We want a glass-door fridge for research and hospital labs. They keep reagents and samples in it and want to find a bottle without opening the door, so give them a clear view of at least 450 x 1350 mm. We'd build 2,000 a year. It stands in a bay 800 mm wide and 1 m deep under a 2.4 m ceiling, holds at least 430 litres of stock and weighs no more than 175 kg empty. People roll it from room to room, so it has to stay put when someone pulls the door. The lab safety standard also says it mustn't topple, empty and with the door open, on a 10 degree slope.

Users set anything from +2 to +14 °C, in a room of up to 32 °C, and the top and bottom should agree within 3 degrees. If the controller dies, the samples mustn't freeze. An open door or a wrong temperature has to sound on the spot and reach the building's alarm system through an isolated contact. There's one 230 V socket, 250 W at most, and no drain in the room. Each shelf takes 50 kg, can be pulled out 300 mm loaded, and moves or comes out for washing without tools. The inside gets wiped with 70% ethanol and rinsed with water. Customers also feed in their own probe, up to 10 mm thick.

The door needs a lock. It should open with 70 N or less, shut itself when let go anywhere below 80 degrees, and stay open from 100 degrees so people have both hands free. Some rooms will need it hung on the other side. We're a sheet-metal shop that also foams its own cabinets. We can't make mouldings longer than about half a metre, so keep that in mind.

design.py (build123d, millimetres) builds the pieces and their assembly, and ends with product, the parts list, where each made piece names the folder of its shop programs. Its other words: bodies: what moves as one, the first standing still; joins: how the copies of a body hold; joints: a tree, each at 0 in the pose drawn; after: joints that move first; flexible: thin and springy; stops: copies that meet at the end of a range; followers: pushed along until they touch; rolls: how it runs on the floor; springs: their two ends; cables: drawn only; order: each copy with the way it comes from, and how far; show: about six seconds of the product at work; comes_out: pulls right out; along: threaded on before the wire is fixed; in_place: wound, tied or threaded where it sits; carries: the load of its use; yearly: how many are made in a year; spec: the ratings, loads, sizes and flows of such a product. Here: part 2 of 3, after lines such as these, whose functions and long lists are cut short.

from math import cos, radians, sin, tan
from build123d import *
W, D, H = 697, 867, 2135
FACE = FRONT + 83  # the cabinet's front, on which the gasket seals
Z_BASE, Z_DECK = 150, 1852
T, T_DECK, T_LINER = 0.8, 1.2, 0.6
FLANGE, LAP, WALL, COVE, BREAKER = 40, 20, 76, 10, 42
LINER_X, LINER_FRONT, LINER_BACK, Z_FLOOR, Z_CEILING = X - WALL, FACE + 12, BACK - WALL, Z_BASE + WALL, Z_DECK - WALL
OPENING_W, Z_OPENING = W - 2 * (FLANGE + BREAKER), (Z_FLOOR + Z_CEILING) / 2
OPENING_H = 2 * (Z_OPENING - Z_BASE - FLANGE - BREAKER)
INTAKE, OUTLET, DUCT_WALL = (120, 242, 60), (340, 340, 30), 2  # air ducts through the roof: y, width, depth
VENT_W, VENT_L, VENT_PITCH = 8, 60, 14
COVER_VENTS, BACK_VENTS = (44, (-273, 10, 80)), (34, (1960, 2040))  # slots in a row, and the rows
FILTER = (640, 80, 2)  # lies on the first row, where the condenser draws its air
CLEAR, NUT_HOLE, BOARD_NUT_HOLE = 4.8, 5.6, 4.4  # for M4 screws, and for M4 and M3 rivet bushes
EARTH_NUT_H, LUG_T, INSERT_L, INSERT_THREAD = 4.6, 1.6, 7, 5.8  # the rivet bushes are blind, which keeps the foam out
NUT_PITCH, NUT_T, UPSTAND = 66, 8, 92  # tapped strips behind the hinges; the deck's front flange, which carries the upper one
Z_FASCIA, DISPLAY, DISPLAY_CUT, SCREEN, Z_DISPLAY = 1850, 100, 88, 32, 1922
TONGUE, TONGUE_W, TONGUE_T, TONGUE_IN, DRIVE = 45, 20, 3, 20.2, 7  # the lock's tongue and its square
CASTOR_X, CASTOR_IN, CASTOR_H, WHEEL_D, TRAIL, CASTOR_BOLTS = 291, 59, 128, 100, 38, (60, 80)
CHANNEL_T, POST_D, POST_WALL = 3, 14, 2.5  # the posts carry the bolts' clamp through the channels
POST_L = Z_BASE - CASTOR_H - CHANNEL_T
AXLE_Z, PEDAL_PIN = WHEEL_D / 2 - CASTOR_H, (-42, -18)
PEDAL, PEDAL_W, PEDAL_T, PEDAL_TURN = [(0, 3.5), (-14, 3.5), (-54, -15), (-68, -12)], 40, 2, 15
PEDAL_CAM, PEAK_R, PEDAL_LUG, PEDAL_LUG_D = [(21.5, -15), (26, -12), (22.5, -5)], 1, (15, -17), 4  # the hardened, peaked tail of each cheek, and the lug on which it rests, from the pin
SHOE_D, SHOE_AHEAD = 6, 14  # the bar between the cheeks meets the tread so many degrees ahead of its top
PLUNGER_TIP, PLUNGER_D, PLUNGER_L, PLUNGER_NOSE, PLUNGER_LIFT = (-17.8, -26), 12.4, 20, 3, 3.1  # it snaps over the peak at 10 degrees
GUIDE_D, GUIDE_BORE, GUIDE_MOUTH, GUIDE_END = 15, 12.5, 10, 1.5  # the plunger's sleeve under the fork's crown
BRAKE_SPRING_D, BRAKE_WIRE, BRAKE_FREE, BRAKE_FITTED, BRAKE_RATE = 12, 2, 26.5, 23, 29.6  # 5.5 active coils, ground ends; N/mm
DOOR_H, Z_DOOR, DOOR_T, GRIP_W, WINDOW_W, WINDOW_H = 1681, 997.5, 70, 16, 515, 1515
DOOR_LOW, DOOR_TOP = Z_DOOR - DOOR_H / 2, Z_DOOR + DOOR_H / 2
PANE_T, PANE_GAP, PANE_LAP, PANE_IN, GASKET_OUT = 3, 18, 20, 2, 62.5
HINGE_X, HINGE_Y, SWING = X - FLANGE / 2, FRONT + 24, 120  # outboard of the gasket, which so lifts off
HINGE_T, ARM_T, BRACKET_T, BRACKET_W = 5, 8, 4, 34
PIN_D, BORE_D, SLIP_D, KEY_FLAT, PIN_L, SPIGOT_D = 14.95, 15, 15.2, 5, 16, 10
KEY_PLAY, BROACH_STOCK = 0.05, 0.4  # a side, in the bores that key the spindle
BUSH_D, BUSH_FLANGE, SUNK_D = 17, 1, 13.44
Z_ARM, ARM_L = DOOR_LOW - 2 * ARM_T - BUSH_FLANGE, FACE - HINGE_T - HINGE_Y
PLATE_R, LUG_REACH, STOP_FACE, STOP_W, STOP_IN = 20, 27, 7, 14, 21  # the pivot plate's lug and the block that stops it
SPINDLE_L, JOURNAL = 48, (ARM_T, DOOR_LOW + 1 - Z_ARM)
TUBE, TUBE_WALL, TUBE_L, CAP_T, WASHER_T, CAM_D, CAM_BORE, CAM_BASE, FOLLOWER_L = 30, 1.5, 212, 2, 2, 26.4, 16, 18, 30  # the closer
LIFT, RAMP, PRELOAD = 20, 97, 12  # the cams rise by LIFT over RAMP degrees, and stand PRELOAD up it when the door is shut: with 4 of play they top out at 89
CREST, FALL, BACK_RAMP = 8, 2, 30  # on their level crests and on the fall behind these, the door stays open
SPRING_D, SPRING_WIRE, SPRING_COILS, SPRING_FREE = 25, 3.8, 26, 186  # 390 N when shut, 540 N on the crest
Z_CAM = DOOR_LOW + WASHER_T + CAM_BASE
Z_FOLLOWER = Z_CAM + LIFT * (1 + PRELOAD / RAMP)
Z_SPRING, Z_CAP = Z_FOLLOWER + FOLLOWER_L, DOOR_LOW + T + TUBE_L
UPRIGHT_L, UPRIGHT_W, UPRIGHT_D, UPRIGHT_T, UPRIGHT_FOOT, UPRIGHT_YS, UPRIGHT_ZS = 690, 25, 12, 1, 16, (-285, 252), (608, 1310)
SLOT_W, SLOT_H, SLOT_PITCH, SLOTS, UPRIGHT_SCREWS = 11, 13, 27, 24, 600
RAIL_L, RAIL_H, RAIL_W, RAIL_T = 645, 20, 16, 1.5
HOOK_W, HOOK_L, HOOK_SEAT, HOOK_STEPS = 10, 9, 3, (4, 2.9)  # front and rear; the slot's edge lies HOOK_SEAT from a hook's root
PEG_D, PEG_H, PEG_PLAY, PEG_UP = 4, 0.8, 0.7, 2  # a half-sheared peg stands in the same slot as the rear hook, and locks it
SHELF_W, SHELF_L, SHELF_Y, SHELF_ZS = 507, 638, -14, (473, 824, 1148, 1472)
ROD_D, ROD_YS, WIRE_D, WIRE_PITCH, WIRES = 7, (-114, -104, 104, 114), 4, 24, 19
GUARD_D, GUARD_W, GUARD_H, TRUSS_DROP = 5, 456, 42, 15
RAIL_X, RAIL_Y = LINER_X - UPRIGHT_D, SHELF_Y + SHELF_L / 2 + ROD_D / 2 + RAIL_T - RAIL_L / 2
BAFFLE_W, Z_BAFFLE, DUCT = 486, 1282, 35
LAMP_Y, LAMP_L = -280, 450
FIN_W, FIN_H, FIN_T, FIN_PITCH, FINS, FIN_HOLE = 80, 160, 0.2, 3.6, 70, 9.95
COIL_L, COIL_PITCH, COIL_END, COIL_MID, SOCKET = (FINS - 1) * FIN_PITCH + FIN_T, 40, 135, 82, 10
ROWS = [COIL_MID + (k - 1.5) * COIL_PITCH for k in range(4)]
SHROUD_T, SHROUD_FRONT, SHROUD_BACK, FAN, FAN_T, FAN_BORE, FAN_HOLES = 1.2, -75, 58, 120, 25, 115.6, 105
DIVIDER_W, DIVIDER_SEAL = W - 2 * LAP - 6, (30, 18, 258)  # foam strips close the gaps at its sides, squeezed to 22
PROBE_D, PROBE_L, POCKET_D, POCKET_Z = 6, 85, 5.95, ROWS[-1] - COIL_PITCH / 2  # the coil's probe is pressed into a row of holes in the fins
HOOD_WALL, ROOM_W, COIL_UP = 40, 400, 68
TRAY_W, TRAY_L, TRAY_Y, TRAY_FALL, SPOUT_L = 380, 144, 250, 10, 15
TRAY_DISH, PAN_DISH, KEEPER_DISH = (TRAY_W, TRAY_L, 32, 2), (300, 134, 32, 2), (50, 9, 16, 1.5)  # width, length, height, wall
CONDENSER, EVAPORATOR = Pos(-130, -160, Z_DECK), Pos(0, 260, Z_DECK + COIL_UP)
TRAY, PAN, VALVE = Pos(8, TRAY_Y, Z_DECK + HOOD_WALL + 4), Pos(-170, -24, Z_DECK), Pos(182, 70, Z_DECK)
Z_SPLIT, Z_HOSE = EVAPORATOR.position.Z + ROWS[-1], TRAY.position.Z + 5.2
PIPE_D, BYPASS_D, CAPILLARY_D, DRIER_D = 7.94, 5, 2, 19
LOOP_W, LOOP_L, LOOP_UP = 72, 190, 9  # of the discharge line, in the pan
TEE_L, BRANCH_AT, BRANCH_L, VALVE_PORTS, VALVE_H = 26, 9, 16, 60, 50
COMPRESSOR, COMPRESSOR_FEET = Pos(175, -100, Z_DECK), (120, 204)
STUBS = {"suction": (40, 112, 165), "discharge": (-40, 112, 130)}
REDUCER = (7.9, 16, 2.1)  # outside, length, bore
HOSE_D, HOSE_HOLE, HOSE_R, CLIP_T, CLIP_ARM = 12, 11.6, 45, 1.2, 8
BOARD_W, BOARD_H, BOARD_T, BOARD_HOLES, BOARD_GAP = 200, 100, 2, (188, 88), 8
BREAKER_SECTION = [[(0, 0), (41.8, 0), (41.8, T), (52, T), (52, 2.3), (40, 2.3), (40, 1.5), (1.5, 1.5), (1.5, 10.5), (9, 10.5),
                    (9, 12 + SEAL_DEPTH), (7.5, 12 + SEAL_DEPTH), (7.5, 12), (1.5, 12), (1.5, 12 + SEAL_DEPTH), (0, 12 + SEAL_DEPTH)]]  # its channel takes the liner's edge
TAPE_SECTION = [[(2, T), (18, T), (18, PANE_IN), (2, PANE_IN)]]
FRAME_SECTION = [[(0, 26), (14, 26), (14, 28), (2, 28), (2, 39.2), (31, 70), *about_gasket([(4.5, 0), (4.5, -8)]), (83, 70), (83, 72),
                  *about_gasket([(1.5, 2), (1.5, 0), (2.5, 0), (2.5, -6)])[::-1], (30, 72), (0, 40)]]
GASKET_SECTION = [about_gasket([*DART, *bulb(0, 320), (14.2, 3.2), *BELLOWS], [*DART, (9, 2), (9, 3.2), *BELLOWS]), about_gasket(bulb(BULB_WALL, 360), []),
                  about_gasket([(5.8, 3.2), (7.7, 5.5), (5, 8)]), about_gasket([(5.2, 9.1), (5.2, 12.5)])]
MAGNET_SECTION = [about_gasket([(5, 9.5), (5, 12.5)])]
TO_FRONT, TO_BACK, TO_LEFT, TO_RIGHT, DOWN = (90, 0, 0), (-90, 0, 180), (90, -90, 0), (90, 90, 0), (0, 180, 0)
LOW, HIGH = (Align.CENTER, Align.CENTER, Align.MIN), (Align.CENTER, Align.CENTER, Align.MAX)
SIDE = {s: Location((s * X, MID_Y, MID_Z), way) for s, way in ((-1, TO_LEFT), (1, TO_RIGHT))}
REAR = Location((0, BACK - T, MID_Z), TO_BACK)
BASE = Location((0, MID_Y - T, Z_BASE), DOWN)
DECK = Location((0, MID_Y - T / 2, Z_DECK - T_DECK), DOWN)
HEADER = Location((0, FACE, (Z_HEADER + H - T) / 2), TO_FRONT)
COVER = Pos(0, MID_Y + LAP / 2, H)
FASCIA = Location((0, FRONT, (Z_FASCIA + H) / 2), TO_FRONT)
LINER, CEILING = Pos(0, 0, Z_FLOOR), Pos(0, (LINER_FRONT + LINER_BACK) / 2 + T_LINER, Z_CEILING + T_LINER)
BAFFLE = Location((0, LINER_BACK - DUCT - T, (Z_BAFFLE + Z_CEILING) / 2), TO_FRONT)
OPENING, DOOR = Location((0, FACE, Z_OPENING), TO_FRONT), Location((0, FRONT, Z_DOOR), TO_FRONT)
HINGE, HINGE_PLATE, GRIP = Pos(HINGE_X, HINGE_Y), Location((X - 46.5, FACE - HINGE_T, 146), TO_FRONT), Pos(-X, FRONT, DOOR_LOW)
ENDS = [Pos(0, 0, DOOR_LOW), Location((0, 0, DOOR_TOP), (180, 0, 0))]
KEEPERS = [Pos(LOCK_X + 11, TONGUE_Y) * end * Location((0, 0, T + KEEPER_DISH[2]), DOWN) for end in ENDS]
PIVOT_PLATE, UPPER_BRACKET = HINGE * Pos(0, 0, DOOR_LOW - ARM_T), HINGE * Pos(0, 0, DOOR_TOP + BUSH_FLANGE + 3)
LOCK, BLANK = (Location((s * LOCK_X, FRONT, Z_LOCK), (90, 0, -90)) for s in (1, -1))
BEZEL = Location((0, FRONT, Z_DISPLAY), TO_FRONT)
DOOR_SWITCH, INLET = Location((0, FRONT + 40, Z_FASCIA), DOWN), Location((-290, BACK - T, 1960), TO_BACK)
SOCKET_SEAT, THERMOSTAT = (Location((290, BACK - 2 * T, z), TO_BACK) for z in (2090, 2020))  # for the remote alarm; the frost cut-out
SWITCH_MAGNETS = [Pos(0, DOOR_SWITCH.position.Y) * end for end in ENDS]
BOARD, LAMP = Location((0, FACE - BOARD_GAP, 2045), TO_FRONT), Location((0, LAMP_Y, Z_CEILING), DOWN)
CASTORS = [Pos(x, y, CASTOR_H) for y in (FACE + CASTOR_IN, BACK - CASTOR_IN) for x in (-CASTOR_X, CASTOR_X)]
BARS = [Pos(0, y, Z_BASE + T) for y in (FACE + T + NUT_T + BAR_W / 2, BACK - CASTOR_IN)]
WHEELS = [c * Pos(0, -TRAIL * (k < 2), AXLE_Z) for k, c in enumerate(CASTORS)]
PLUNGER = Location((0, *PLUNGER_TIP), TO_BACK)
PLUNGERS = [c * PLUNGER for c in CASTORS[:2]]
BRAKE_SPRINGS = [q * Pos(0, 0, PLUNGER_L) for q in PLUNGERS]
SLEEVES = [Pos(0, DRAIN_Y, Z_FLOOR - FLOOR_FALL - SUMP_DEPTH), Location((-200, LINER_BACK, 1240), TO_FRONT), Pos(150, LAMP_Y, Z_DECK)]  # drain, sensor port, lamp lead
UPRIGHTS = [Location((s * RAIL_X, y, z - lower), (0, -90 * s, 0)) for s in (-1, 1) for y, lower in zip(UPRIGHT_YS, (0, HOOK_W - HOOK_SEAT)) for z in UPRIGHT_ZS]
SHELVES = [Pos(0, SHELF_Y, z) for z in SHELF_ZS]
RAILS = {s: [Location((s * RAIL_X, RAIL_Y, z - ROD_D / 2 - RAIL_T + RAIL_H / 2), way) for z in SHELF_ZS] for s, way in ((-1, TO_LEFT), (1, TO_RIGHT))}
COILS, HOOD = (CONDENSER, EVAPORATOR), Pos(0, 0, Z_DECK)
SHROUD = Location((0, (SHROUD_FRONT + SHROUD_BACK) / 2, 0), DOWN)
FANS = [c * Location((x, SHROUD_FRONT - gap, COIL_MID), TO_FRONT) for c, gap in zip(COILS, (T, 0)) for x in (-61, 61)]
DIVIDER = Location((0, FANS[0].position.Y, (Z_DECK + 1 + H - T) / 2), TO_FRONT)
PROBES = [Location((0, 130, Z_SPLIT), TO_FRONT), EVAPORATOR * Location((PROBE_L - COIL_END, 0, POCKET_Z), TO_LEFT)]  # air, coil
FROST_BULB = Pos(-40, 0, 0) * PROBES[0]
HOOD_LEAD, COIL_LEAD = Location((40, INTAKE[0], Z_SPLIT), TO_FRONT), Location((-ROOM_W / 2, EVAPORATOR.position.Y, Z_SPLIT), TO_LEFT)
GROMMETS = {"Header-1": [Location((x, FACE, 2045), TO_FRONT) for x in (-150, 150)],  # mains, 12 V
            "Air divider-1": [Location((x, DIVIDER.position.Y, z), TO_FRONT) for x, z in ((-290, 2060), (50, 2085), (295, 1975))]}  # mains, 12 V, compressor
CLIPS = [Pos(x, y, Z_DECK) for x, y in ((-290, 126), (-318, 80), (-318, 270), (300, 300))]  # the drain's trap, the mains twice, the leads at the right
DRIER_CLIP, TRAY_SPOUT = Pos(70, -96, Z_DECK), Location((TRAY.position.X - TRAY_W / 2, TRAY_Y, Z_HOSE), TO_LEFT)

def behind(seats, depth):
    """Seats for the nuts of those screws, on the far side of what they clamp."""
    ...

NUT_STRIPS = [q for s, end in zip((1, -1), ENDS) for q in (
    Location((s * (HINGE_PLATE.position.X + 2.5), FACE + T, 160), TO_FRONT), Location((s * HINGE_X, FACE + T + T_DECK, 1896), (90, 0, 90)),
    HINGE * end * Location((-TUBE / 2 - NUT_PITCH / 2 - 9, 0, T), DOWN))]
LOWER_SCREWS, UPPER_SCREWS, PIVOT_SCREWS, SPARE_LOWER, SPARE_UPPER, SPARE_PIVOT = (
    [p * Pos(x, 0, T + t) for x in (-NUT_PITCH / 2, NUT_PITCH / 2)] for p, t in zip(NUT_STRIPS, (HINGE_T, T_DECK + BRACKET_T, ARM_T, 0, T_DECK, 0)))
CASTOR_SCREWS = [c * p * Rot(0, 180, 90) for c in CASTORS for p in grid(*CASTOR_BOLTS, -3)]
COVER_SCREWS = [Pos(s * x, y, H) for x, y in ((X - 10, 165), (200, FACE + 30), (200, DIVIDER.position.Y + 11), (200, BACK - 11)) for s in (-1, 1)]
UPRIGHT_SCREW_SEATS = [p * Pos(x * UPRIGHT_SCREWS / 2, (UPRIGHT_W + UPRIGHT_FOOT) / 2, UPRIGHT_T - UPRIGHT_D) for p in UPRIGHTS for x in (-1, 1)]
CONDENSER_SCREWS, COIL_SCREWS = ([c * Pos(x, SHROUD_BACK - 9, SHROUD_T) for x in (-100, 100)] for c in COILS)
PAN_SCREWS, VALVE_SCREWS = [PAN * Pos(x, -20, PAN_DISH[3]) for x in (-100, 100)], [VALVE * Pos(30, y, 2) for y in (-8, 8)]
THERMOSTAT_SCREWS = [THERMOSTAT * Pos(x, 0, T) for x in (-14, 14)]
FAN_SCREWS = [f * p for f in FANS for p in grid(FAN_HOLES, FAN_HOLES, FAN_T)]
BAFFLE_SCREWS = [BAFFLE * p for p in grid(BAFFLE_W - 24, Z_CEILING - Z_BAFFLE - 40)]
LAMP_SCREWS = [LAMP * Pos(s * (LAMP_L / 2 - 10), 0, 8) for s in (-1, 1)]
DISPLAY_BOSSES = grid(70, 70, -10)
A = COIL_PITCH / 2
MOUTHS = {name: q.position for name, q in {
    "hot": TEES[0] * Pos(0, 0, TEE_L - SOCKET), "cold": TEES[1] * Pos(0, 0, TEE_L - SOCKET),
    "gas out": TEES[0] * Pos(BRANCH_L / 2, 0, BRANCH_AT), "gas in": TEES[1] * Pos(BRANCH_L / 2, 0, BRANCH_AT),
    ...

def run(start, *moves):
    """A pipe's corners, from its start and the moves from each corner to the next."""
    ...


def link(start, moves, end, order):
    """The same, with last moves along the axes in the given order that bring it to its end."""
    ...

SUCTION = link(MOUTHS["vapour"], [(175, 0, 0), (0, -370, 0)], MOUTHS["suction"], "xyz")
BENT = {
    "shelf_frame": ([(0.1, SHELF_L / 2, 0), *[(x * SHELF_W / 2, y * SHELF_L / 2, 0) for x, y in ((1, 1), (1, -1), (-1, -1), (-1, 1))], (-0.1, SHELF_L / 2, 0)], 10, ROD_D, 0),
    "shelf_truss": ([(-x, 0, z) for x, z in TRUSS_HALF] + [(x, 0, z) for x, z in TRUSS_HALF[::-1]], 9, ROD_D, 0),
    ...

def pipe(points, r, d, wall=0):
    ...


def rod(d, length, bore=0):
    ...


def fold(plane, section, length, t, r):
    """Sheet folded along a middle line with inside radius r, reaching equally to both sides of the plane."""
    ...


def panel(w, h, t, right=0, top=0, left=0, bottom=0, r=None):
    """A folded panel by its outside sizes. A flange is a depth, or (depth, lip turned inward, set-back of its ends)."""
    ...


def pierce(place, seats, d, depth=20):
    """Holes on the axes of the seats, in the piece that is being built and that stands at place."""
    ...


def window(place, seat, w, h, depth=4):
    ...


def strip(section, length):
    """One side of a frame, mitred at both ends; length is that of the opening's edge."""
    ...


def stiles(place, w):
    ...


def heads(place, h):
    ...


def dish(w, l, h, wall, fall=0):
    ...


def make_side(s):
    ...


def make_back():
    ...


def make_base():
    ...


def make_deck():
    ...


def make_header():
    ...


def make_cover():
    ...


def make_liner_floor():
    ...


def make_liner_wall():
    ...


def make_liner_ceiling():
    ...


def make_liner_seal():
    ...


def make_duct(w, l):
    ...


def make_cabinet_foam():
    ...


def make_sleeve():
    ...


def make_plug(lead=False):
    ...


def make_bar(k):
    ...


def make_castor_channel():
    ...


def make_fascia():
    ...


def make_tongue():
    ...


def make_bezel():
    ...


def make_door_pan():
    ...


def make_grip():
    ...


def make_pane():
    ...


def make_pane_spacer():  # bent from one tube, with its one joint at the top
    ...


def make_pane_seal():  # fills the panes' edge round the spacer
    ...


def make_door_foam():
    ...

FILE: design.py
def keyed(stock=0):
    """The bore with one flat that keys the closer's spindle; with stock, as it is before broaching."""
    with BuildSketch() as s:
        Circle(PIN_D / 2 + KEY_PLAY - stock)
        with Locations((0, KEY_FLAT + KEY_PLAY - stock)):
            Rectangle(PIN_D, PIN_D, align=(Align.CENTER, Align.MIN), mode=Mode.SUBTRACT)
    return s.sketch


def sink(place, seats):
    """Countersunk holes for M6."""
    with Locations(*[place.inverse() * s for s in seats]):
        CounterSinkHole(3.3, SUNK_D / 2, counter_sink_angle=90)


def make_hinge_plate():
    with BuildPart() as p:
        with BuildSketch():
            RectangleRounded(88, 48, 3)
            with Locations((-30, -13), (12, -15)):
                Circle(3, mode=Mode.SUBTRACT)
        extrude(amount=-HINGE_T)
        sink(HINGE_PLATE, LOWER_SCREWS)
    return p.part


def make_hinge_arm(stock=0):
    with BuildPart() as p:
        with BuildSketch():
            Polygon((-PLATE_R, 0), (PLATE_R, 0), (17, ARM_L), (-52, ARM_L), align=None)
            Circle(PLATE_R)
            add(keyed(stock), mode=Mode.SUBTRACT)
        extrude(amount=ARM_T)
    return p.part


def make_stop_block():
    with BuildPart() as p:
        with Locations((STOP_FACE, STOP_IN)):
            Box(STOP_W, ARM_L - STOP_IN, HINGE_T, align=(Align.MAX, Align.MIN, Align.MIN))
    return p.part


def make_pivot_plate():
    with BuildPart() as p:
        with BuildSketch():
            with Locations((-42, 0)):
                SlotCenterToCenter(84, 2 * PLATE_R)
            Polygon((0, -PLATE_R), (6, -24), (17, -24), *[Vector(STOP_FACE, y).rotate(Axis.Z, -SWING) for y in (LUG_REACH, 0)], align=None)  # the lug that meets the stop
            Circle(BUSH_D / 2, mode=Mode.SUBTRACT)
        extrude(amount=ARM_T)
        sink(PIVOT_PLATE, PIVOT_SCREWS)
    return p.part


def make_upper_bracket():
    y = FACE - HINGE_Y - BRACKET_T / 2
    with BuildPart() as p:
        add(fold(Plane.YZ, [(-16, BRACKET_T / 2), (y, BRACKET_T / 2), (y, 100)], BRACKET_W, BRACKET_T, BRACKET_T))
        with BuildSketch(*[Plane(UPPER_BRACKET.inverse() * q) for q in UPPER_SCREWS]):
            SlotCenterToCenter(3, 6.6, rotation=90)  # to square the door
        extrude(amount=-BRACKET_T, mode=Mode.SUBTRACT)
        Hole(SPIGOT_D / 2 + 0.1)
    return p.part


def make_upper_pin():
    with BuildPart() as p:
        Cylinder(PIN_D / 2, PIN_L, align=HIGH)
        Cylinder(SPIGOT_D / 2, BRACKET_T, align=LOW)
        chamfer(p.edges().group_by(Axis.Z)[0], 1)
    return p.part


def make_nut_strip():
    with BuildPart() as p:
        Box(NUT_PITCH + 18, 16, NUT_T, align=HIGH)
        with GridLocations(NUT_PITCH, 0, 2, 1):
            Hole(3)  # M6
    return p.part


def make_door_bush():  # a ribbed plug for the closer tube that is at the top
    across = TUBE - 2 * TUBE_WALL - 0.2
    with BuildPart() as p:
        with BuildSketch():
            RectangleRounded(TUBE, TUBE, 3)
        extrude(amount=2)
        with BuildSketch():
            Circle(SLIP_D / 2 + 2.6)
            for angle in range(0, 180, 45):
                Rectangle(2 * TUBE, 2.4, rotation=angle)
            RectangleRounded(across, across, 2, mode=Mode.INTERSECT)
        extrude(amount=2 - PIN_L, taper=0.6)
        with Locations((0, 0, 2)):
            Cone(SLIP_D / 2 - 0.05, SLIP_D / 2 + 0.1, PIN_L, align=HIGH, mode=Mode.SUBTRACT)
    return p.part


def make_closer_cap():
    with BuildPart() as p:
        with BuildSketch():
            RectangleRounded(TUBE, TUBE, 2 * TUBE_WALL)
        extrude(amount=CAP_T)
    return p.part


def make_spring():
    return rod(SPRING_D, Z_CAP - Z_SPRING, SPRING_D - 2 * SPRING_WIRE)


def make_keeper():
    return dish(*KEEPER_DISH)


def make_closer_tube():
    with BuildPart() as p:
        with BuildSketch():
            RectangleRounded(TUBE, TUBE, 2 * TUBE_WALL)
            offset(amount=-TUBE_WALL, mode=Mode.SUBTRACT)
        extrude(amount=TUBE_L)
    return p.part


def make_spindle():
    with BuildPart() as p:
        Cylinder(PIN_D / 2, SPINDLE_L, align=LOW)
        chamfer(p.edges().filter_by(GeomType.CIRCLE), 0.5)
        for z, end in ((JOURNAL[0], Align.MAX), (JOURNAL[1], Align.MIN)):
            with Locations((0, KEY_FLAT, z)):
                Box(PIN_D, PIN_D, SPINDLE_L, align=(Align.CENTER, Align.MIN, end), mode=Mode.SUBTRACT)
    return p.part


def twisted_wedge(z, start, rise, turn):
    """A sector that begins at the angle start and turns as it rises."""
    with BuildSketch() as wedge:
        Polygon(*[Vector(r, 0).rotate(Axis.Z, start + a) for r, a in ((3, 0), (CAM_D, 0), (CAM_D, 70), (CAM_D, 140), (3, 140))], align=None)
    return Pos(0, 0, z) * Solid.extrude_linear_with_rotation(wedge.face(), (0, 0, 0), (0, 0, rise), turn)


def cam_teeth():
    """Two teeth, each with a helical ramp, a crest and a short ramp back, standing on z = 0."""
    with BuildPart() as p:
        with BuildSketch(Plane.XZ), Locations((CAM_BORE / 2 + 0.2, 0)):
            Rectangle((CAM_D - CAM_BORE) / 2 - 0.4, LIFT, align=Align.MIN)
        revolve(axis=Axis.Z, revolution_arc=RAMP + BACK_RAMP)
        add(twisted_wedge(0, 0, LIFT, RAMP), mode=Mode.INTERSECT)
        add(twisted_wedge(LIFT - 2 * FALL, RAMP + CREST + 2 * BACK_RAMP, 3 * FALL, -3 * BACK_RAMP), mode=Mode.SUBTRACT)
        add(p.part.rotate(Axis.Z, 180))
    return p.part


def make_fixed_cam(stock=0):
    with BuildPart() as p:
        with BuildSketch():
            Circle(CAM_D / 2)
            add(keyed(stock), mode=Mode.SUBTRACT)
        extrude(amount=-CAM_BASE)
        add(cam_teeth())
    return p.part


def make_sliding_cam():
    with BuildPart() as p:
        with BuildSketch():
            RectangleRounded(CAM_D, CAM_D, 3)
            Circle(CAM_BORE / 2, mode=Mode.SUBTRACT)
        extrude(amount=FOLLOWER_L)
        add(Rot(0, 0, RAMP + PRELOAD) * Rot(180, 0, 0) * cam_teeth())
    return p.part


# Interior

def make_upright():
    y, z = (UPRIGHT_W - UPRIGHT_T) / 2, UPRIGHT_T / 2
    with BuildPart() as p:
        add(fold(Plane.YZ, [(-y, -UPRIGHT_D), (-y, -z), (y, -z), (y, z - UPRIGHT_D), (UPRIGHT_W / 2 + UPRIGHT_FOOT, z - UPRIGHT_D)], UPRIGHT_L, UPRIGHT_T, UPRIGHT_T))
        with GridLocations(SLOT_PITCH, 0, SLOTS, 1):
            Box(SLOT_H, SLOT_W, 4, mode=Mode.SUBTRACT)
        pierce(UPRIGHTS[0], UPRIGHT_SCREW_SEATS[:2], CLEAR)
    return p.part


def rail_channel(s):
    return panel(RAIL_L, RAIL_H, RAIL_T, top=RAIL_W, bottom=RAIL_W, **{"right" if s > 0 else "left": RAIL_W})  # the end tab stops the shelf


def hooks(s):
    """Middle and turn of a rail's lanced hooks. The front one points down. The rear one is a bayonet that points back, so that a drawn shelf cannot lift it out"""
    front, rear = (y - RAIL_Y for y in UPRIGHT_YS)
    return [((s * front, (HOOK_W - HOOK_L) / 2), 0), ((s * (rear + (SLOT_W + HOOK_L) / 2 - HOOK_SEAT), 0), 90 * s)]


def peg(s):
    return s * (UPRIGHT_YS[1] - RAIL_Y + (PEG_D - SLOT_W) / 2 + PEG_PLAY), PEG_UP


def make_rail(s):
    root, z = HOOK_L / 2, -RAIL_T / 2
    with BuildPart() as p:
        add(rail_channel(s))
        for (middle, turn), step in zip(hooks(s), HOOK_STEPS):
            hook = Pos(middle) * Rot(0, 0, turn)
            window(Pos(), hook, HOOK_W, HOOK_L)
            add(hook * fold(Plane.YZ, [(root + 1, z), (root, z), (root - step, z + step), (0.4 * step - root, z + step)], HOOK_W, RAIL_T, 0.3))
        with Locations(peg(s)):
            Cylinder(PEG_D / 2, PEG_H, align=LOW)
        with Locations((*peg(s), -RAIL_T)):
            Cylinder(PEG_D / 2 - 0.15, PEG_H, align=LOW, mode=Mode.SUBTRACT)
    return p.part


def make_baffle():
    with BuildPart() as p:
        add(panel(BAFFLE_W, Z_CEILING - Z_BAFFLE - 2, T, right=DUCT + T, left=DUCT + T))
        pierce(BAFFLE, BAFFLE_SCREWS, CLEAR)
    return p.part


# Cooling

def make_fin_pack():
    with BuildPart() as p:
        with BuildSketch(*[Plane.XY.offset(k * FIN_PITCH) for k in range(FINS)]):
            Rectangle(FIN_W, FIN_H)
        extrude(amount=FIN_T)
        with GridLocations(COIL_PITCH, COIL_PITCH, 2, len(ROWS)):
            Cylinder(FIN_HOLE / 2 + FIN_T, COIL_L, align=LOW)  # collars
            Hole(FIN_HOLE / 2)
        with Locations((0, POCKET_Z - COIL_MID)):
            Hole(POCKET_D / 2)
    return p.part


def make_shroud():
    high, place = 2 * COIL_MID, EVAPORATOR * SHROUD
    with BuildPart() as p:
        add(panel(COIL_L + 2 * SHROUD_T, SHROUD_BACK - SHROUD_FRONT, SHROUD_T, high, 0, high, (high, -SHROUD_FRONT - FIN_W / 2 - 1, 0)))
        pierce(SHROUD, [Location((0, y, z), TO_RIGHT) for y in (-A, A) for z in ROWS], 10.2, COIL_L)
        pierce(place, PROBES[1:], PROBE_D + 1, PROBE_L)
        window(SHROUD, Pos(), COIL_L - 12, FIN_W + 4)  # the fins drip freely
        pierce(place, FANS[2:], FAN_BORE, 4)
        pierce(place, FAN_SCREWS[8:], NUT_HOLE, 2 * FAN_T)
        pierce(place, COIL_SCREWS, CLEAR)
    return p.part


def make_divider():
    with BuildPart() as p:
        add(panel(DIVIDER_W, H - T - Z_DECK - 1, T, LAP, LAP, LAP))
        pierce(DIVIDER, COVER_SCREWS, NUT_HOLE)
        pierce(DIVIDER, FANS[:2], FAN_BORE)
        pierce(DIVIDER, FAN_SCREWS[:8], CLEAR, 2 * FAN_T)
        pierce(DIVIDER, GROMMETS["Air divider-1"], 20)
    return p.part


def make_divider_seal():
    with BuildPart() as p:
        Box(*DIVIDER_SEAL, align=LOW)
    return p.part


def hood():
    """The insulated housing of the evaporator, before it is parted at the height of the pipes."""
    high, front = COIL_UP - HOOD_WALL + 2 * COIL_MID + 0.5, INTAKE[0] - INTAKE[2] / 2
    with BuildSketch() as room:
        with Locations((0, TRAY_Y - TRAY_L / 2 - 2)):
            Rectangle(ROOM_W, LINER_BACK - TRAY_Y + TRAY_L / 2 + 2, align=(Align.CENTER, Align.MIN))
        with Locations((0, front)):
            Rectangle(INTAKE[1], TRAY_Y - front, align=(Align.CENTER, Align.MIN))
    with BuildPart() as p:
        with BuildSketch():
            add(room.sketch)
            offset(amount=HOOD_WALL)
        extrude(amount=high + 2 * HOOD_WALL)
        extrude(Pos(0, 0, HOOD_WALL) * room.sketch, amount=high, mode=Mode.SUBTRACT)
        fans = Pos(0, FANS[2].position.Y - FAN_T + 8, Z_DECK)
        with Locations(HOOD.inverse() * fans * Pos(0, 0, HOOD_WALL)):  # a bulkhead closes round the fans
            Box(INTAKE[1], 16, high, align=LOW)
        window(HOOD, fans * Pos(0, 0, FANS[2].position.Z - Z_DECK), INTAKE[1], 16, FAN / 2)
        with BuildSketch(Plane(HOOD.inverse() * TRAY * Rot(*TO_FRONT))):  # the tray's sloping seat
            Polygon((-TRAY_W / 2, -10), (TRAY_W / 2, -10), (TRAY_W / 2, TRAY_FALL), (-TRAY_W / 2 + 8, TRAY_FALL * 8 / TRAY_W), align=None)
        extrude(amount=TRAY_L / 2 - 4, both=True)
        for y, w, l in (INTAKE, OUTLET):
            window(Pos(), Pos(0, y), w, l, HOOD_WALL)
        suction = Location(((ROOM_W + HOOD_WALL) / 2, MOUTHS["vapour"].Y, Z_SPLIT), TO_RIGHT)
        window(HOOD, suction * Pos(0, -3), CAPILLARY_D, 6, HOOD_WALL)
        for seat, d in ((suction, 8), (Location((VALVE.position.X, 150, Z_SPLIT), TO_FRONT), BYPASS_D), (TRAY_SPOUT * Pos(0, 0, SPOUT_L + HOOD_WALL), HOSE_HOLE), (COIL_LEAD, 4),
                        *[(q * Pos(0, 0, HOOD_WALL + 10), d) for q, d in ((PROBES[0], PROBE_D), (FROST_BULB, PROBE_D), (HOOD_LEAD, 4))]):
            pierce(HOOD, [seat], d, HOOD_WALL)
    return p.part


def make_hood_half(keep):
    with BuildPart() as p:
        add(hood())
        split(bisect_by=Plane.XY.offset(Z_SPLIT - Z_DECK), keep=keep)
    return p.part


def spout_bore():
    """It begins just under the tray's floor, so that nothing stays behind."""
    with BuildPart() as p:
        with Locations(TRAY.inverse() * TRAY_SPOUT * Pos(0, 0, SPOUT_L)):
            Cone(3.5, 3.7, SPOUT_L + 5, align=HIGH)
    return p.part


def make_drip_tray():
    top = EVAPORATOR.position.Z - TRAY.position.Z
    with BuildPart() as p:
        add(dish(*TRAY_DISH, TRAY_FALL))
        for x, y, _ in ((TRAY.inverse() * q).position for q in COIL_SCREWS):
            high = top - TRAY_FALL * (0.5 + x / TRAY_W) - 1
            with Locations((x, y, top), (x, -y, top)):
                Cone(4.2, 3.9, high, align=HIGH)
                Cone(1.4, 1.6, high - 1, align=HIGH, mode=Mode.SUBTRACT)
        with Locations(TRAY.inverse() * TRAY_SPOUT * Pos(0, 0, SPOUT_L)):
            Cone(5.3, 4.8, SPOUT_L + 2.5, align=HIGH)  # the 9 mm hose is stretched over it
        add(spout_bore(), mode=Mode.SUBTRACT)
    return p.part


def make_pan():
    high, wall = PAN_DISH[2:]
    with BuildPart() as p:
        add(dish(*PAN_DISH))
        with Locations(*[PAN.inverse() * q for q in PAN_SCREWS]):  # dry wells for its screws
            Cone(8, 7.4, high - wall - 1, align=LOW)
            Cone(5.5, 6, high, align=LOW, mode=Mode.SUBTRACT)
        pierce(PAN, PAN_SCREWS, CLEAR, wall)
        for s in (-1, 1):  # saddles for the discharge line
            with BuildSketch(Plane.YZ), Locations((s * LOOP_W / 2, LOOP_UP)):
                Rectangle(16, LOOP_UP - wall, align=(Align.CENTER, Align.MAX))
                Circle(PIPE_D / 2, mode=Mode.SUBTRACT)
            extrude(amount=wall / 2, both=True)
    return p.part


def make_reducer():
    return rod(*REDUCER)


def make_board():
    with BuildPart() as p:
        Box(BOARD_W, BOARD_H, BOARD_T, align=LOW)
        with GridLocations(*BOARD_HOLES, 2, 2):
            Hole(1.6)
    return p.part


# Bought parts

def make_screw(d, length, head="button"):
    with BuildPart() as p:
        Cylinder(d / 2, length, align=HIGH)
        if head == "hex":
            with BuildSketch():
                RegularPolygon(6.5, 6, major_radius=False)
            extrude(amount=5.3)
            return p.part
        across, high, edge = {"tapping": (1.9, 0.83, 0.4), "pan": (1.87, 0.8, 0.4), "button": (1.9 if d < 5 else 1.75, 0.55, 0.45), "sunk": (0, 0, 0)}[head]
        if high:
            Cylinder(across * d / 2, high * d, align=LOW)
            fillet(p.edges().group_by(Axis.Z)[-1], edge * d)
        else:
            Cone(d / 2, SUNK_D / 2, (SUNK_D - d) / 2, align=HIGH)
        with BuildSketch(Plane.XY.offset(high * d)):
            if head in ("tapping", "pan"):
                Rectangle(d, d / 5)
                Rectangle(d / 5, d)
            else:
                RegularPolygon(d / 3, 6, major_radius=False)
        extrude(amount=-d / 3, mode=Mode.SUBTRACT)
        if head == "tapping":
            chamfer(p.edges().group_by(Axis.Z)[0], 0.4 * d)
    return p.part


def make_nut(d, flats, high):
    with BuildPart() as p:
        with BuildSketch():
            RegularPolygon(flats / 2, 6, major_radius=False)
            Circle(d / 2, mode=Mode.SUBTRACT)
        extrude(amount=high)
    return p.part


def turned(*profile):
    with BuildPart() as p:
        with BuildSketch(Plane.XZ):
            Polygon(*profile, align=None)
        revolve(axis=Axis.Z)
    return p.part


def make_weld_bolt():
    return turned((0, 2.2), (7, 2.2), (7, 0), (3, 0), (3, -35), (0, -35))


def make_rivet_bush(d, outside, hole):
    return turned((d / 2, -T_LINER), (hole / 2, -T_LINER), (hole / 2, 0), (outside / 2, 0), (outside / 2, INSERT_L), (0, INSERT_L), (0, INSERT_THREAD), (d / 2, INSERT_THREAD))


def make_thumb_screw():
    return turned((0, 3.5), (7.5, 3.5), (8, 3), (8, 0), (2, 0), (2, -40), (0, -40))


def make_blanking_screw():
    with BuildPart() as p:
        add(turned((0, 1.6), (4.5, 1.6), (5.5, 0), (3, 0), (3, -8), (0, -8)))
        window(Pos(), Pos(0, 0, 1.6), 7, 1.2, 1)
    return p.part


def make_flange_nut():
    with BuildPart() as p:
        add([make_nut(4, 7, EARTH_NUT_H), rod(10, 0.8, 4)])
    return p.part


def make_bush():
    return turned((BORE_D / 2, BUSH_FLANGE), (11.5, BUSH_FLANGE), (11.5, 0), (BUSH_D / 2, 0), (BUSH_D / 2, -ARM_T), (BORE_D / 2, -ARM_T))


def castor_top():
    with BuildPart() as p:
        with BuildSketch():
            RectangleRounded(85, 100, 8)
            with GridLocations(*CASTOR_BOLTS, 2, 2):
                Circle(4.5, mode=Mode.SUBTRACT)
        extrude(amount=-3)
    return p.part


def castor_fork(top, trail):
    """A pressed fork with its axle bolt."""
    with BuildPart() as p:
        with BuildSketch(Plane.YZ):
            Polygon((30, top), (-28 - trail / 2, top), (-trail - 13, AXLE_Z), (13 - trail, AXLE_Z - 3), (30, top - 16), align=None)
            with Locations((-trail, AXLE_Z)):
                Circle(13.5)
        extrude(amount=23, both=True)
        with Locations((0, 0, top - 2.5)):
            Box(41, 200, CASTOR_H, align=HIGH, mode=Mode.SUBTRACT)
        with Locations(Location((0, -trail, AXLE_Z), TO_RIGHT)):
            Cylinder(5, 62)
        for s in (-1, 1):
            add(Location((s * 23, -trail, AXLE_Z), (0, 90 * s, 0)) * make_nut(9, 16, 6.5))
    return p.part


def make_swivel_plate():
    with BuildPart() as p:
        add(castor_top())
        add(turned((0, -3), (29, -3), (27, -8), (6, -8), (6, -15.7), (9, -15.7), (7, -18), (0, -18)))  # ball race and king pin
    return p.part


def make_swivel_fork():
    seat = PLUNGER_L + BRAKE_FITTED
    with BuildPart() as p:
        add(castor_fork(-13, TRAIL))
        add(turned((0, -8), (30, -8), (32, -13), (0, -13)))
        Hole(6.1, 20)
        with Locations((0, -82, -13)):
            Box(41, 100, 6, mode=Mode.SUBTRACT)
        with Locations(Location((0, *PEDAL_PIN), TO_RIGHT)):
            Cylinder(2.5, 47)
        with Locations(*[Pos(0, *PEDAL_PIN) * Location((s * PEDAL_W / 2, *PEDAL_LUG), TO_RIGHT) for s in (-1, 1)]):
            Cylinder(PEDAL_LUG_D / 2, 2 * PEDAL_T)
        with Locations(PLUNGER * Pos(0, 0, seat + GUIDE_END)):  # the sleeve and its web
            Cylinder(GUIDE_D / 2, seat + GUIDE_END - GUIDE_MOUTH, align=HIGH)
            Box(8, 12, 16, align=(Align.CENTER, Align.MIN, Align.MAX))
        with Locations(PLUNGER):
            Cylinder(GUIDE_BORE / 2, seat, align=LOW, mode=Mode.SUBTRACT)
    return p.part


def make_pedal():
    """Its cheeks straddle the wheel, carry the shoe and end in the cams."""
    axle = Rot(-PEDAL_TURN, 0, 0) * Pos(0, -TRAIL - PEDAL_PIN[0], AXLE_Z - PEDAL_PIN[1])  # with the brake set
    with BuildPart() as p:
        add(fold(Plane.YZ, PEDAL, PEDAL_W, PEDAL_T, 4))
        with BuildSketch(Plane.YZ.offset(-PEDAL_W / 2), Plane.YZ.offset(PEDAL_W / 2 - PEDAL_T)) as cheek:
            Polygon((0, 0), *PEDAL[:3], *PEDAL_CAM, align=None)
            fillet(cheek.vertices().sort_by(Axis.X)[-1], PEAK_R)
        extrude(amount=PEDAL_T)
        with Locations(axle * Rot(SHOE_AHEAD, 0, 0) * Location((0, 0, (WHEEL_D + SHOE_D) / 2), TO_RIGHT)):
            Cylinder(SHOE_D / 2, PEDAL_W)
        with Locations(Rot(*TO_RIGHT)):
            Cylinder(4.6, PEDAL_W)
            Hole(2.6)
    return p.part


def make_brake_plunger():  # its hardened, greased cross head bears on both cams
    with BuildPart() as p:
        with BuildSketch(Plane.YZ), Locations((0, PLUNGER_NOSE)):
            SlotOverall(2 * PLUNGER_NOSE, PLUNGER_NOSE, rotation=90)
        extrude(amount=PEDAL_W / 2, both=True)
        with Locations((0, 0, PLUNGER_NOSE)):
            Cylinder(PLUNGER_D / 2, PLUNGER_L - PLUNGER_NOSE, align=LOW)
    return p.part


def make_fixed_fork():
    with BuildPart() as p:
        add([castor_top(), castor_fork(-0.5, 0)])
        with GridLocations(*CASTOR_BOLTS, 2, 2):
            Hole(4.5, 20)
    return p.part


def make_wheel():
    half = [(5.1, 20.3), (11, 20.3), (12, 7), (36, 7), (38, 16), (WHEEL_D / 2, 16)]
    with BuildPart() as p:
        add(Rot(*TO_RIGHT) * turned(*half, *[(r, -z) for r, z in half[::-1]]))
        fillet(p.edges().filter_by(GeomType.CIRCLE).group_by(SortBy.RADIUS)[-1], 8)
    return p.part


def make_lock_barrel():
    with BuildPart() as p:
        Cylinder(9.5, 20, align=HIGH)
        Box(19, 16, 40, mode=Mode.INTERSECT)
        Cone(11.5, 10.5, 2.5, align=LOW)
        Hole(6.55)
    return p.part


def make_lock_plug():
    with BuildPart() as p:
        with Locations((0, 0, 2.5)):
            Cylinder(6.5, TONGUE_IN + 2.5, align=HIGH)
            Box(7.8, 2.3, 32, mode=Mode.SUBTRACT)  # keyway
        with Locations((0, 0, 0.1 - TONGUE_IN - TONGUE_T)):
            Box(DRIVE - 0.1, DRIVE - 0.1, TONGUE_T, align=LOW)
            Cylinder(2, 6, align=LOW, mode=Mode.SUBTRACT)  # M4
    return p.part


def make_blank_cap():
    with BuildPart() as p:
        add(turned((0, 0), (9.55, 0), (9.55, -T), (10, -2), (9, -8.7), (0, -8.7)))
        Box(30, 16, 30, mode=Mode.INTERSECT)
        Cylinder(7, 9, align=HIGH, mode=Mode.SUBTRACT)
        add(turned((0, 1.5), (11, 1.2), (12, 0), (0, 0)))
    return p.part


def make_door_switch():
    return turned((0, 7), (4, 7), (5.5, 0), (4, 0), (4, -T), (4.4, -1.5), (4, -4), (4, -25), (0, -25))


def make_grommet():
    return turned((7.5, 2), (12.5, 2), (12.5, 0), (10, 0), (10, -T), (12.5, -T), (12.5, -T - 2), (7.5, -T - 2))


def make_display():
    with BuildPart() as p:
        with Locations((0, 0, -10)):
            Box(80, 80, 1.6, align=HIGH)
            Box(60, 60, 10, align=LOW)  # touch sensor
            Box(SCREEN - 0.4, SCREEN - 0.4, 11.8, align=LOW)
        with Locations(*DISPLAY_BOSSES):
            Hole(1.6)
    return p.part


def make_inlet():
    with BuildPart() as p:
        Box(31, 36, 3, align=LOW)
        Box(27.1, 31.6, 24, align=HIGH)
        with Locations((0, 0, -T - 0.1)):
            Box(28.7, 8, 3, align=HIGH)  # snaps
        with Locations((0, 5, 3)):
            Box(24.6, 16.6, 16.5, align=HIGH, mode=Mode.SUBTRACT)
        with Locations((-7, 3, 1), (7, 3, 1), (0, 7, 2)):
            Box(2, 4, 33, align=HIGH)
    return p.part


def make_socket():
    return turned((0, -6.5), (6, -6.5), (6, -2), (7.5, -2), (7.5, 0), (6, 0), (6, 9.5), (4.8, 9.5), (4.8, 0), (0, 0))


def make_ring_terminal():
    with BuildPart() as p:
        add(rod(8, LUG_T, 4.3))
        with Locations((9, 0, 0)):
            Box(11, 4.2, LUG_T, align=LOW)
            with Locations((2, 0, 0)):
                Box(7, 4.2, 4.2, align=LOW)
    return p.part


def make_clip(d):
    with BuildPart() as p:
        with Locations((0, -5, 0)):
            Box(d / 2 + CLIP_ARM + 5, 10, 2 * CLIP_T, align=Align.MIN)
        with Locations(Location((0, 0, d / 2 + CLIP_T), TO_FRONT)):
            Cylinder(d / 2 + CLIP_T, 10)
            Hole(d / 2)
        with Locations((d / 2 + CLIP_ARM, 0, 0)):
            Hole(2.2)
    return p.part


def make_lamp():
    with BuildPart() as p:
        Box(LAMP_L, 26, 8, align=LOW)
        pierce(LAMP, LAMP_SCREWS, CLEAR)
    return p.part


def make_fan_frame():
    with BuildPart() as p:
        Box(FAN, FAN, FAN_T, align=LOW)
        Hole(FAN_BORE / 2)
        for angle in (0, 90):
            Box(FAN, 5, 3.4, rotation=(0, 0, angle), align=LOW)
        Cylinder(21, 3.4, align=LOW)
        Cylinder(4, 20, align=LOW)
        with GridLocations(FAN_HOLES, FAN_HOLES, 2, 2):
            Hole(2.15)
    return p.part


def make_fan_rotor():
    with BuildPart() as p:
        with PolarLocations(37, 7), Locations(Location((0, 0, 14), (35, 0, 0))):
            Box(36, 26, 1.5)
        with Locations((0, 0, 3.6)):
            Cylinder(23, 20.5, align=LOW)
            Cylinder(4.05, 16.5, align=LOW, mode=Mode.SUBTRACT)
    return p.part


def make_compressor():
    with BuildPart() as p:
        with BuildSketch(Plane.XY.offset(18)):
            SlotOverall(175, 150, rotation=90)
        extrude(amount=165)
        fillet(p.edges().filter_by(Plane.XY), 35)
        with Locations((0, 0, 19)):
            Box(COMPRESSOR_FEET[0] + 20, COMPRESSOR_FEET[1] + 20, 3, align=LOW)
        with GridLocations(*COMPRESSOR_FEET, 2, 2):
            Cylinder(12, 22, align=LOW)  # rubber grommets on steel sleeves
            Hole(3.8, 30)
        with Locations((88, 0, 100)):
            Box(40, 62, 56)  # start relay, capacitor and overload protector
        add([pipe([(x, 60, z - 26), (x, y, z - 26), (x, y, z)], 14, 10, 1) for x, y, z in STUBS.values()])
        with Locations(Location((0, 105, 145), TO_BACK)):  # the circuit is evacuated and charged here; then the stub is pinched and brazed shut
            Cylinder(4, 45, align=HIGH)
            Box(11, 2, 24)
    return p.part


def make_drier():
    return turned((4, 0), (5, 0), (5, 10), (9.5, 20), (9.5, 68), (2.5, 80), (2.5, 90), (1.05, 90), (1.05, 78), (8.5, 67), (8.5, 21), (4, 11))


def make_tee():
    with BuildPart() as p:
        add(turned((3.2, -SOCKET), (PIPE_D / 2, -SOCKET), (PIPE_D / 2, 0), (5, 0), (5, TEE_L), (4, TEE_L), (4, TEE_L - SOCKET - 1), (3.2, TEE_L - SOCKET - 1)))
        with Locations(Location((3.3, 0, BRANCH_AT), (0, 90, 0))):
            Cylinder(3.4, BRANCH_L - 3.3, align=LOW)
        with Locations(Location((0, 0, BRANCH_AT), (0, 90, 0))):
            Cylinder(BYPASS_D / 2 + 0.03, BRANCH_L, align=LOW, mode=Mode.SUBTRACT)
    return p.part


def make_valve():
    with BuildPart() as p:
        with Locations((14, 0, 0)):
            Box(52, 30, 2, align=LOW)
        pierce(VALVE, VALVE_SCREWS, CLEAR)
        Box(20, 30, 26, align=LOW)
        with Locations((0, 0, 26)):
            Cylinder(15, 36, align=LOW)  # coil
        add(pipe([(0, s * VALVE_PORTS / 2, z) for s, z in ((-1, VALVE_H), (-1, 14), (1, 14), (1, VALVE_H))], 12, BYPASS_D + 1.66, 0.8))
    return p.part


def make_thermostat():
    with BuildPart() as p:
        Box(44, 36, 30, align=HIGH)
        Cylinder(3, 6, align=LOW)
        window(Pos(), Pos(0, 0, 6), 6, 1, 1.5)  # set with a screwdriver
        with Locations((-10, 0, -30), (10, 0, -30)):
            Box(0.8, 6.3, 10, align=HIGH)
        pierce(THERMOSTAT, THERMOSTAT_SCREWS, 4, 8)  # M4
    return p.part

def make_filter():
    with BuildPart() as p:
        Box(*FILTER, align=LOW)
        with GridLocations(FILTER[0] / 4 - 4, 0, 4, 1):
            Box(FILTER[0] / 4 - 10, VENT_L, 3 * FILTER[2], mode=Mode.SUBTRACT)
    return p.part


DIP, CREST_OF_TRAP = Z_DECK + CLIP_T + HOSE_D / 2, Z_DECK + PAN_DISH[2] + HOSE_D / 2  # the trap lies in its clip, and then on the pan's rim
HOSE = link((TRAY_SPOUT * Pos(0, 0, 2)).position, [], CLIPS[0].position, "x")
HOSE += run(HOSE[-1] + (0, -110, DIP - Z_HOSE), (0, -32, 0), (0, -51, CREST_OF_TRAP - DIP), (0, -29, 0), (0, -28, -16))
LAGGING = [Vector(ROOM_W / 2 + HOOD_WALL, MOUTHS["vapour"].Y, Z_SPLIT), *SUCTION[1:4], SUCTION[3] + (0, 90, 0)]

if __name__ == "__main__":
    breaker_stile, breaker_head = strip(BREAKER_SECTION, OPENING_H), strip(BREAKER_SECTION, OPENING_W)
    tape_stile, magnet_stile, frame_stile, gasket_stile = (strip(s, WINDOW_H) for s in (TAPE_SECTION, MAGNET_SECTION, FRAME_SECTION, GASKET_SECTION))
    tape_head, magnet_head, frame_head, gasket_head = (strip(s, WINDOW_W) for s in (TAPE_SECTION, MAGNET_SECTION, FRAME_SECTION, GASKET_SECTION))
    door_stiles, door_heads, between_panes = stiles(DOOR, WINDOW_W), heads(DOOR, WINDOW_H), DOOR * Pos(0, 0, -PANE_IN - PANE_T - PANE_GAP / 2)
    keeper, closer_tube, closer_cap, switch_magnet, blanking_screw, tee = make_keeper(), make_closer_tube(), make_closer_cap(), rod(8, 3), make_blanking_screw(), make_tee()
    bent = {name: pipe(*sizes) for name, sizes in BENT.items() if name != "pane_spacer"}
    sleeve, plug, post, channel, nut_strip, pane = make_sleeve(), make_plug(), rod(POST_D, POST_L, POST_D - 2 * POST_WALL), make_castor_channel(), make_nut_strip(), make_pane()
    upright, left_rail, right_rail, cross_rod, wire = make_upright(), make_rail(-1), make_rail(1), rod(ROD_D, SHELF_W - ROD_D), rod(WIRE_D, SHELF_L + ROD_D)
    fin_pack, shroud, fan_frame, fan_rotor = make_fin_pack(), make_shroud(), make_fan_frame(), make_fan_rotor()
    swivel_plate, swivel_fork, pedal, fixed_fork, wheel = make_swivel_plate(), make_swivel_fork(), make_pedal(), make_fixed_fork(), make_wheel()
    brake_plunger, brake_spring = make_brake_plunger(), rod(BRAKE_SPRING_D, BRAKE_FITTED, BRAKE_SPRING_D - 2 * BRAKE_WIRE)
    sheet_screw, clip_screw, lamp_screw, fan_screw = (make_screw(4, n) for n in (6, 8, 12, 30))
    board_screw, display_screw, coil_screw, bolt = make_screw(3, 14, "pan"), make_screw(2.9, 9.5, "tapping"), make_screw(3.9, 9.5, "tapping"), make_screw(8, 35, "hex")
    lower_screw, upper_screw, pivot_screw = make_screw(6, 12, "sunk"), make_screw(6, 12), make_screw(6, 16, "sunk")
    rivet_bush, board_bush, weld_bolt, nut = make_rivet_bush(4, 8, NUT_HOLE), make_rivet_bush(3, 7, BOARD_NUT_HOLE), make_weld_bolt(), make_nut(6, 10, 7)
    earth_stud, earth_lug, earth_nut, clip, seal, probe = make_screw(4, 12), make_ring_terminal(), make_flange_nut(), make_clip(HOSE_D), make_divider_seal(), rod(PROBE_D, PROBE_L)
    grommet, baffle_screw, baffle_spacer, board_spacer = make_grommet(), make_thumb_screw(), rod(10, DUCT, 4.3), rod(6, BOARD_GAP, 3.2)
    assembly = Compound(children=[
        SIDE[-1] * make_side(-1),  # Left side-1
        SIDE[1] * make_side(1),  # Right side-1
        REAR * make_back(),  # Back-1
        BASE * make_base(),  # Base-1
        DECK * make_deck(),  # Deck-1
        HEADER * make_header(),  # Header-1
        COVER * make_cover(),  # Top cover-1
        Pos(0, COVER_VENTS[1][0], H) * make_filter(),  # Dust filter-1
        LINER * make_liner_floor(),  # Liner floor-1
        LINER * make_liner_wall(),  # Liner wall-1
        CEILING * make_liner_ceiling(),  # Liner ceiling-1
        *[q * breaker_stile for q in stiles(OPENING, OPENING_W)],  # Breaker stile
        *[q * breaker_head for q in heads(OPENING, OPENING_H)],  # Breaker head
        LINER * make_liner_seal(),  # Liner seal-1
        Pos(0, INTAKE[0], CEILING.position.Z) * make_duct(*INTAKE[1:]),  # Intake duct-1
        Pos(0, OUTLET[0], CEILING.position.Z) * make_duct(*OUTLET[1:]),  # Outlet duct-1
        Pos() * make_cabinet_foam(),  # Cabinet foam-1
        *[q * sleeve for q in SLEEVES],  # Port sleeve
        *[q * Pos(0, 0, 1.6) * plug for q in SLEEVES[:2]],  # Port plug
        SLEEVES[2] * Pos(0, 0, 1.6) * make_plug(lead=True),  # Lead plug-1
        BARS[0] * make_bar(0),  # Front bar-1
        BARS[1] * make_bar(1),  # Rear bar-1
        *[q * post for q in behind(CASTOR_SCREWS, 3 + CHANNEL_T)],  # Castor post
        *[q * Rot(*DOWN) * channel for q in CASTORS],  # Castor channel
        *[q * swivel_plate for q in CASTORS[:2]],  # Swivel castor plate
        *[q * swivel_fork for q in CASTORS[:2]],  # Swivel castor fork
        *[q * Pos(0, *PEDAL_PIN) * pedal for q in CASTORS[:2]],  # Brake pedal
        *[q * brake_plunger for q in PLUNGERS],  # Brake plunger
        *[q * brake_spring for q in BRAKE_SPRINGS],  # Brake spring
        *[q * wheel for q in WHEELS[:2]],  # Front wheel
        *[q * fixed_fork for q in CASTORS[2:]],  # Fixed castor fork
        *[q * wheel for q in WHEELS[2:]],  # Rear wheel
        *[q * bolt for q in CASTOR_SCREWS],  # Castor bolt
        FASCIA * make_fascia(),  # Fascia-1
        BEZEL * make_bezel(),  # Bezel-1
        BEZEL * make_display(),  # Display-1
        *[BEZEL * q * Location((0, 0, -1.6), DOWN) * display_screw for q in DISPLAY_BOSSES],  # Display screw
        LOCK * make_lock_barrel(),  # Lock barrel-1
        LOCK * make_lock_plug(),  # Lock plug-1
        LOCK * Pos(0, 0, -T - 3) * make_nut(19, 22, 3),  # Lock nut-1
        LOCK * Pos(0, 0, -TONGUE_IN) * make_tongue(),  # Lock tongue-1
        LOCK * Location((0, 0, -TONGUE_IN - TONGUE_T), DOWN) * rod(12, 1, 4.3),  # Tongue washer-1
        LOCK * Location((0, 0, -TONGUE_IN - TONGUE_T - 1), DOWN) * sheet_screw,  # Tongue screw-1
        BLANK * make_blank_cap(),  # Blank cap-1
        DOOR_SWITCH * make_door_switch(),  # Door switch-1
        DOOR * make_door_pan(),  # Door pan-1
        GRIP * make_grip(),  # Grip-1
        *[q * tape_stile for q in door_stiles],  # Glazing tape stile
        *[q * tape_head for q in door_heads],  # Glazing tape head
        DOOR * Pos(0, 0, -PANE_IN - PANE_T) * pane,  # Pane-1
        DOOR * Pos(0, 0, -PANE_IN - 2 * PANE_T - PANE_GAP) * pane,  # Coated pane-1
        between_panes * make_pane_spacer(),  # Pane spacer-1
        between_panes * make_pane_seal(),  # Pane seal-1
        *[q * frame_stile for q in door_stiles],  # Door frame stile
        *[q * frame_head for q in door_heads],  # Door frame head
        DOOR * make_door_foam(),  # Door foam-1
        *[q * gasket_stile for q in door_stiles],  # Gasket stile
        *[q * gasket_head for q in door_heads],  # Gasket head
        *[q * magnet_stile for q in door_stiles],  # Long magnet
        *[q * magnet_head for q in door_heads],  # Short magnet
        *[q * keeper for q in KEEPERS],  # Lock keeper
        *[q * switch_magnet for q in SWITCH_MAGNETS],  # Switch magnet
        *[q * nut_strip for q in NUT_STRIPS],  # Nut strip
        HINGE_PLATE * make_hinge_plate(),  # Hinge plate-1
        HINGE * Pos(0, 0, Z_ARM) * make_hinge_arm(),  # Hinge arm-1
        HINGE * Pos(0, 0, Z_ARM + ARM_T) * make_stop_block(),  # Stop block-1
        PIVOT_PLATE * make_pivot_plate(),  # Pivot plate-1
        UPPER_BRACKET * make_upper_bracket(),  # Upper bracket-1
        UPPER_BRACKET * make_upper_pin(),  # Upper pin-1
        HINGE * Pos(0, 0, DOOR_TOP) * make_door_bush(),  # Door bush-1
        PIVOT_PLATE * Rot(*DOWN) * make_bush(),  # Bush-1
        *[q * lower_screw for q in LOWER_SCREWS],  # Lower hinge screw
        *[q * upper_screw for q in UPPER_SCREWS],  # Upper hinge screw
        *[q * pivot_screw for q in PIVOT_SCREWS],  # Pivot screw
        *[q * blanking_screw for q in SPARE_LOWER + SPARE_PIVOT],  # Blanking screw
        *[HINGE * end * Pos(0, 0, T) * closer_tube for end in ENDS],  # Closer tube
        *[HINGE * end * Pos(0, 0, T + TUBE_L) * closer_cap for end in ENDS],  # Closer cap
        HINGE * Pos(0, 0, Z_ARM) * make_spindle(),  # Spindle-1
        HINGE * Pos(0, 0, DOOR_LOW) * rod(26, WASHER_T, 15.5),  # Thrust washer-1
        HINGE * Pos(0, 0, Z_CAM) * make_fixed_cam(),  # Fixed cam-1
        HINGE * Pos(0, 0, Z_FOLLOWER) * make_sliding_cam(),  # Sliding cam-1
        HINGE * Pos(0, 0, Z_SPRING) * make_spring(),  # Closer spring-1
        *[q * upright for q in UPRIGHTS],  # Upright
        *[q * left_rail for q in RAILS[-1]],  # Left rail
        *[q * right_rail for q in RAILS[1]],  # Right rail
        *[q * bent["shelf_frame"] for q in SHELVES],  # Shelf frame
        *[q * Pos(0, s * SHELF_L / 2, -ROD_D) * bent["shelf_truss"] for q in SHELVES for s in (-1, 1)],  # Shelf truss
        *[q * Pos(0, (SHELF_L + ROD_D + GUARD_D) / 2) * bent["shelf_guard"] for q in SHELVES],  # Shelf guard
        *[q * Location(((ROD_D - SHELF_W) / 2, y, 0), TO_RIGHT) * cross_rod for q in SHELVES for y in ROD_YS],  # Shelf rod
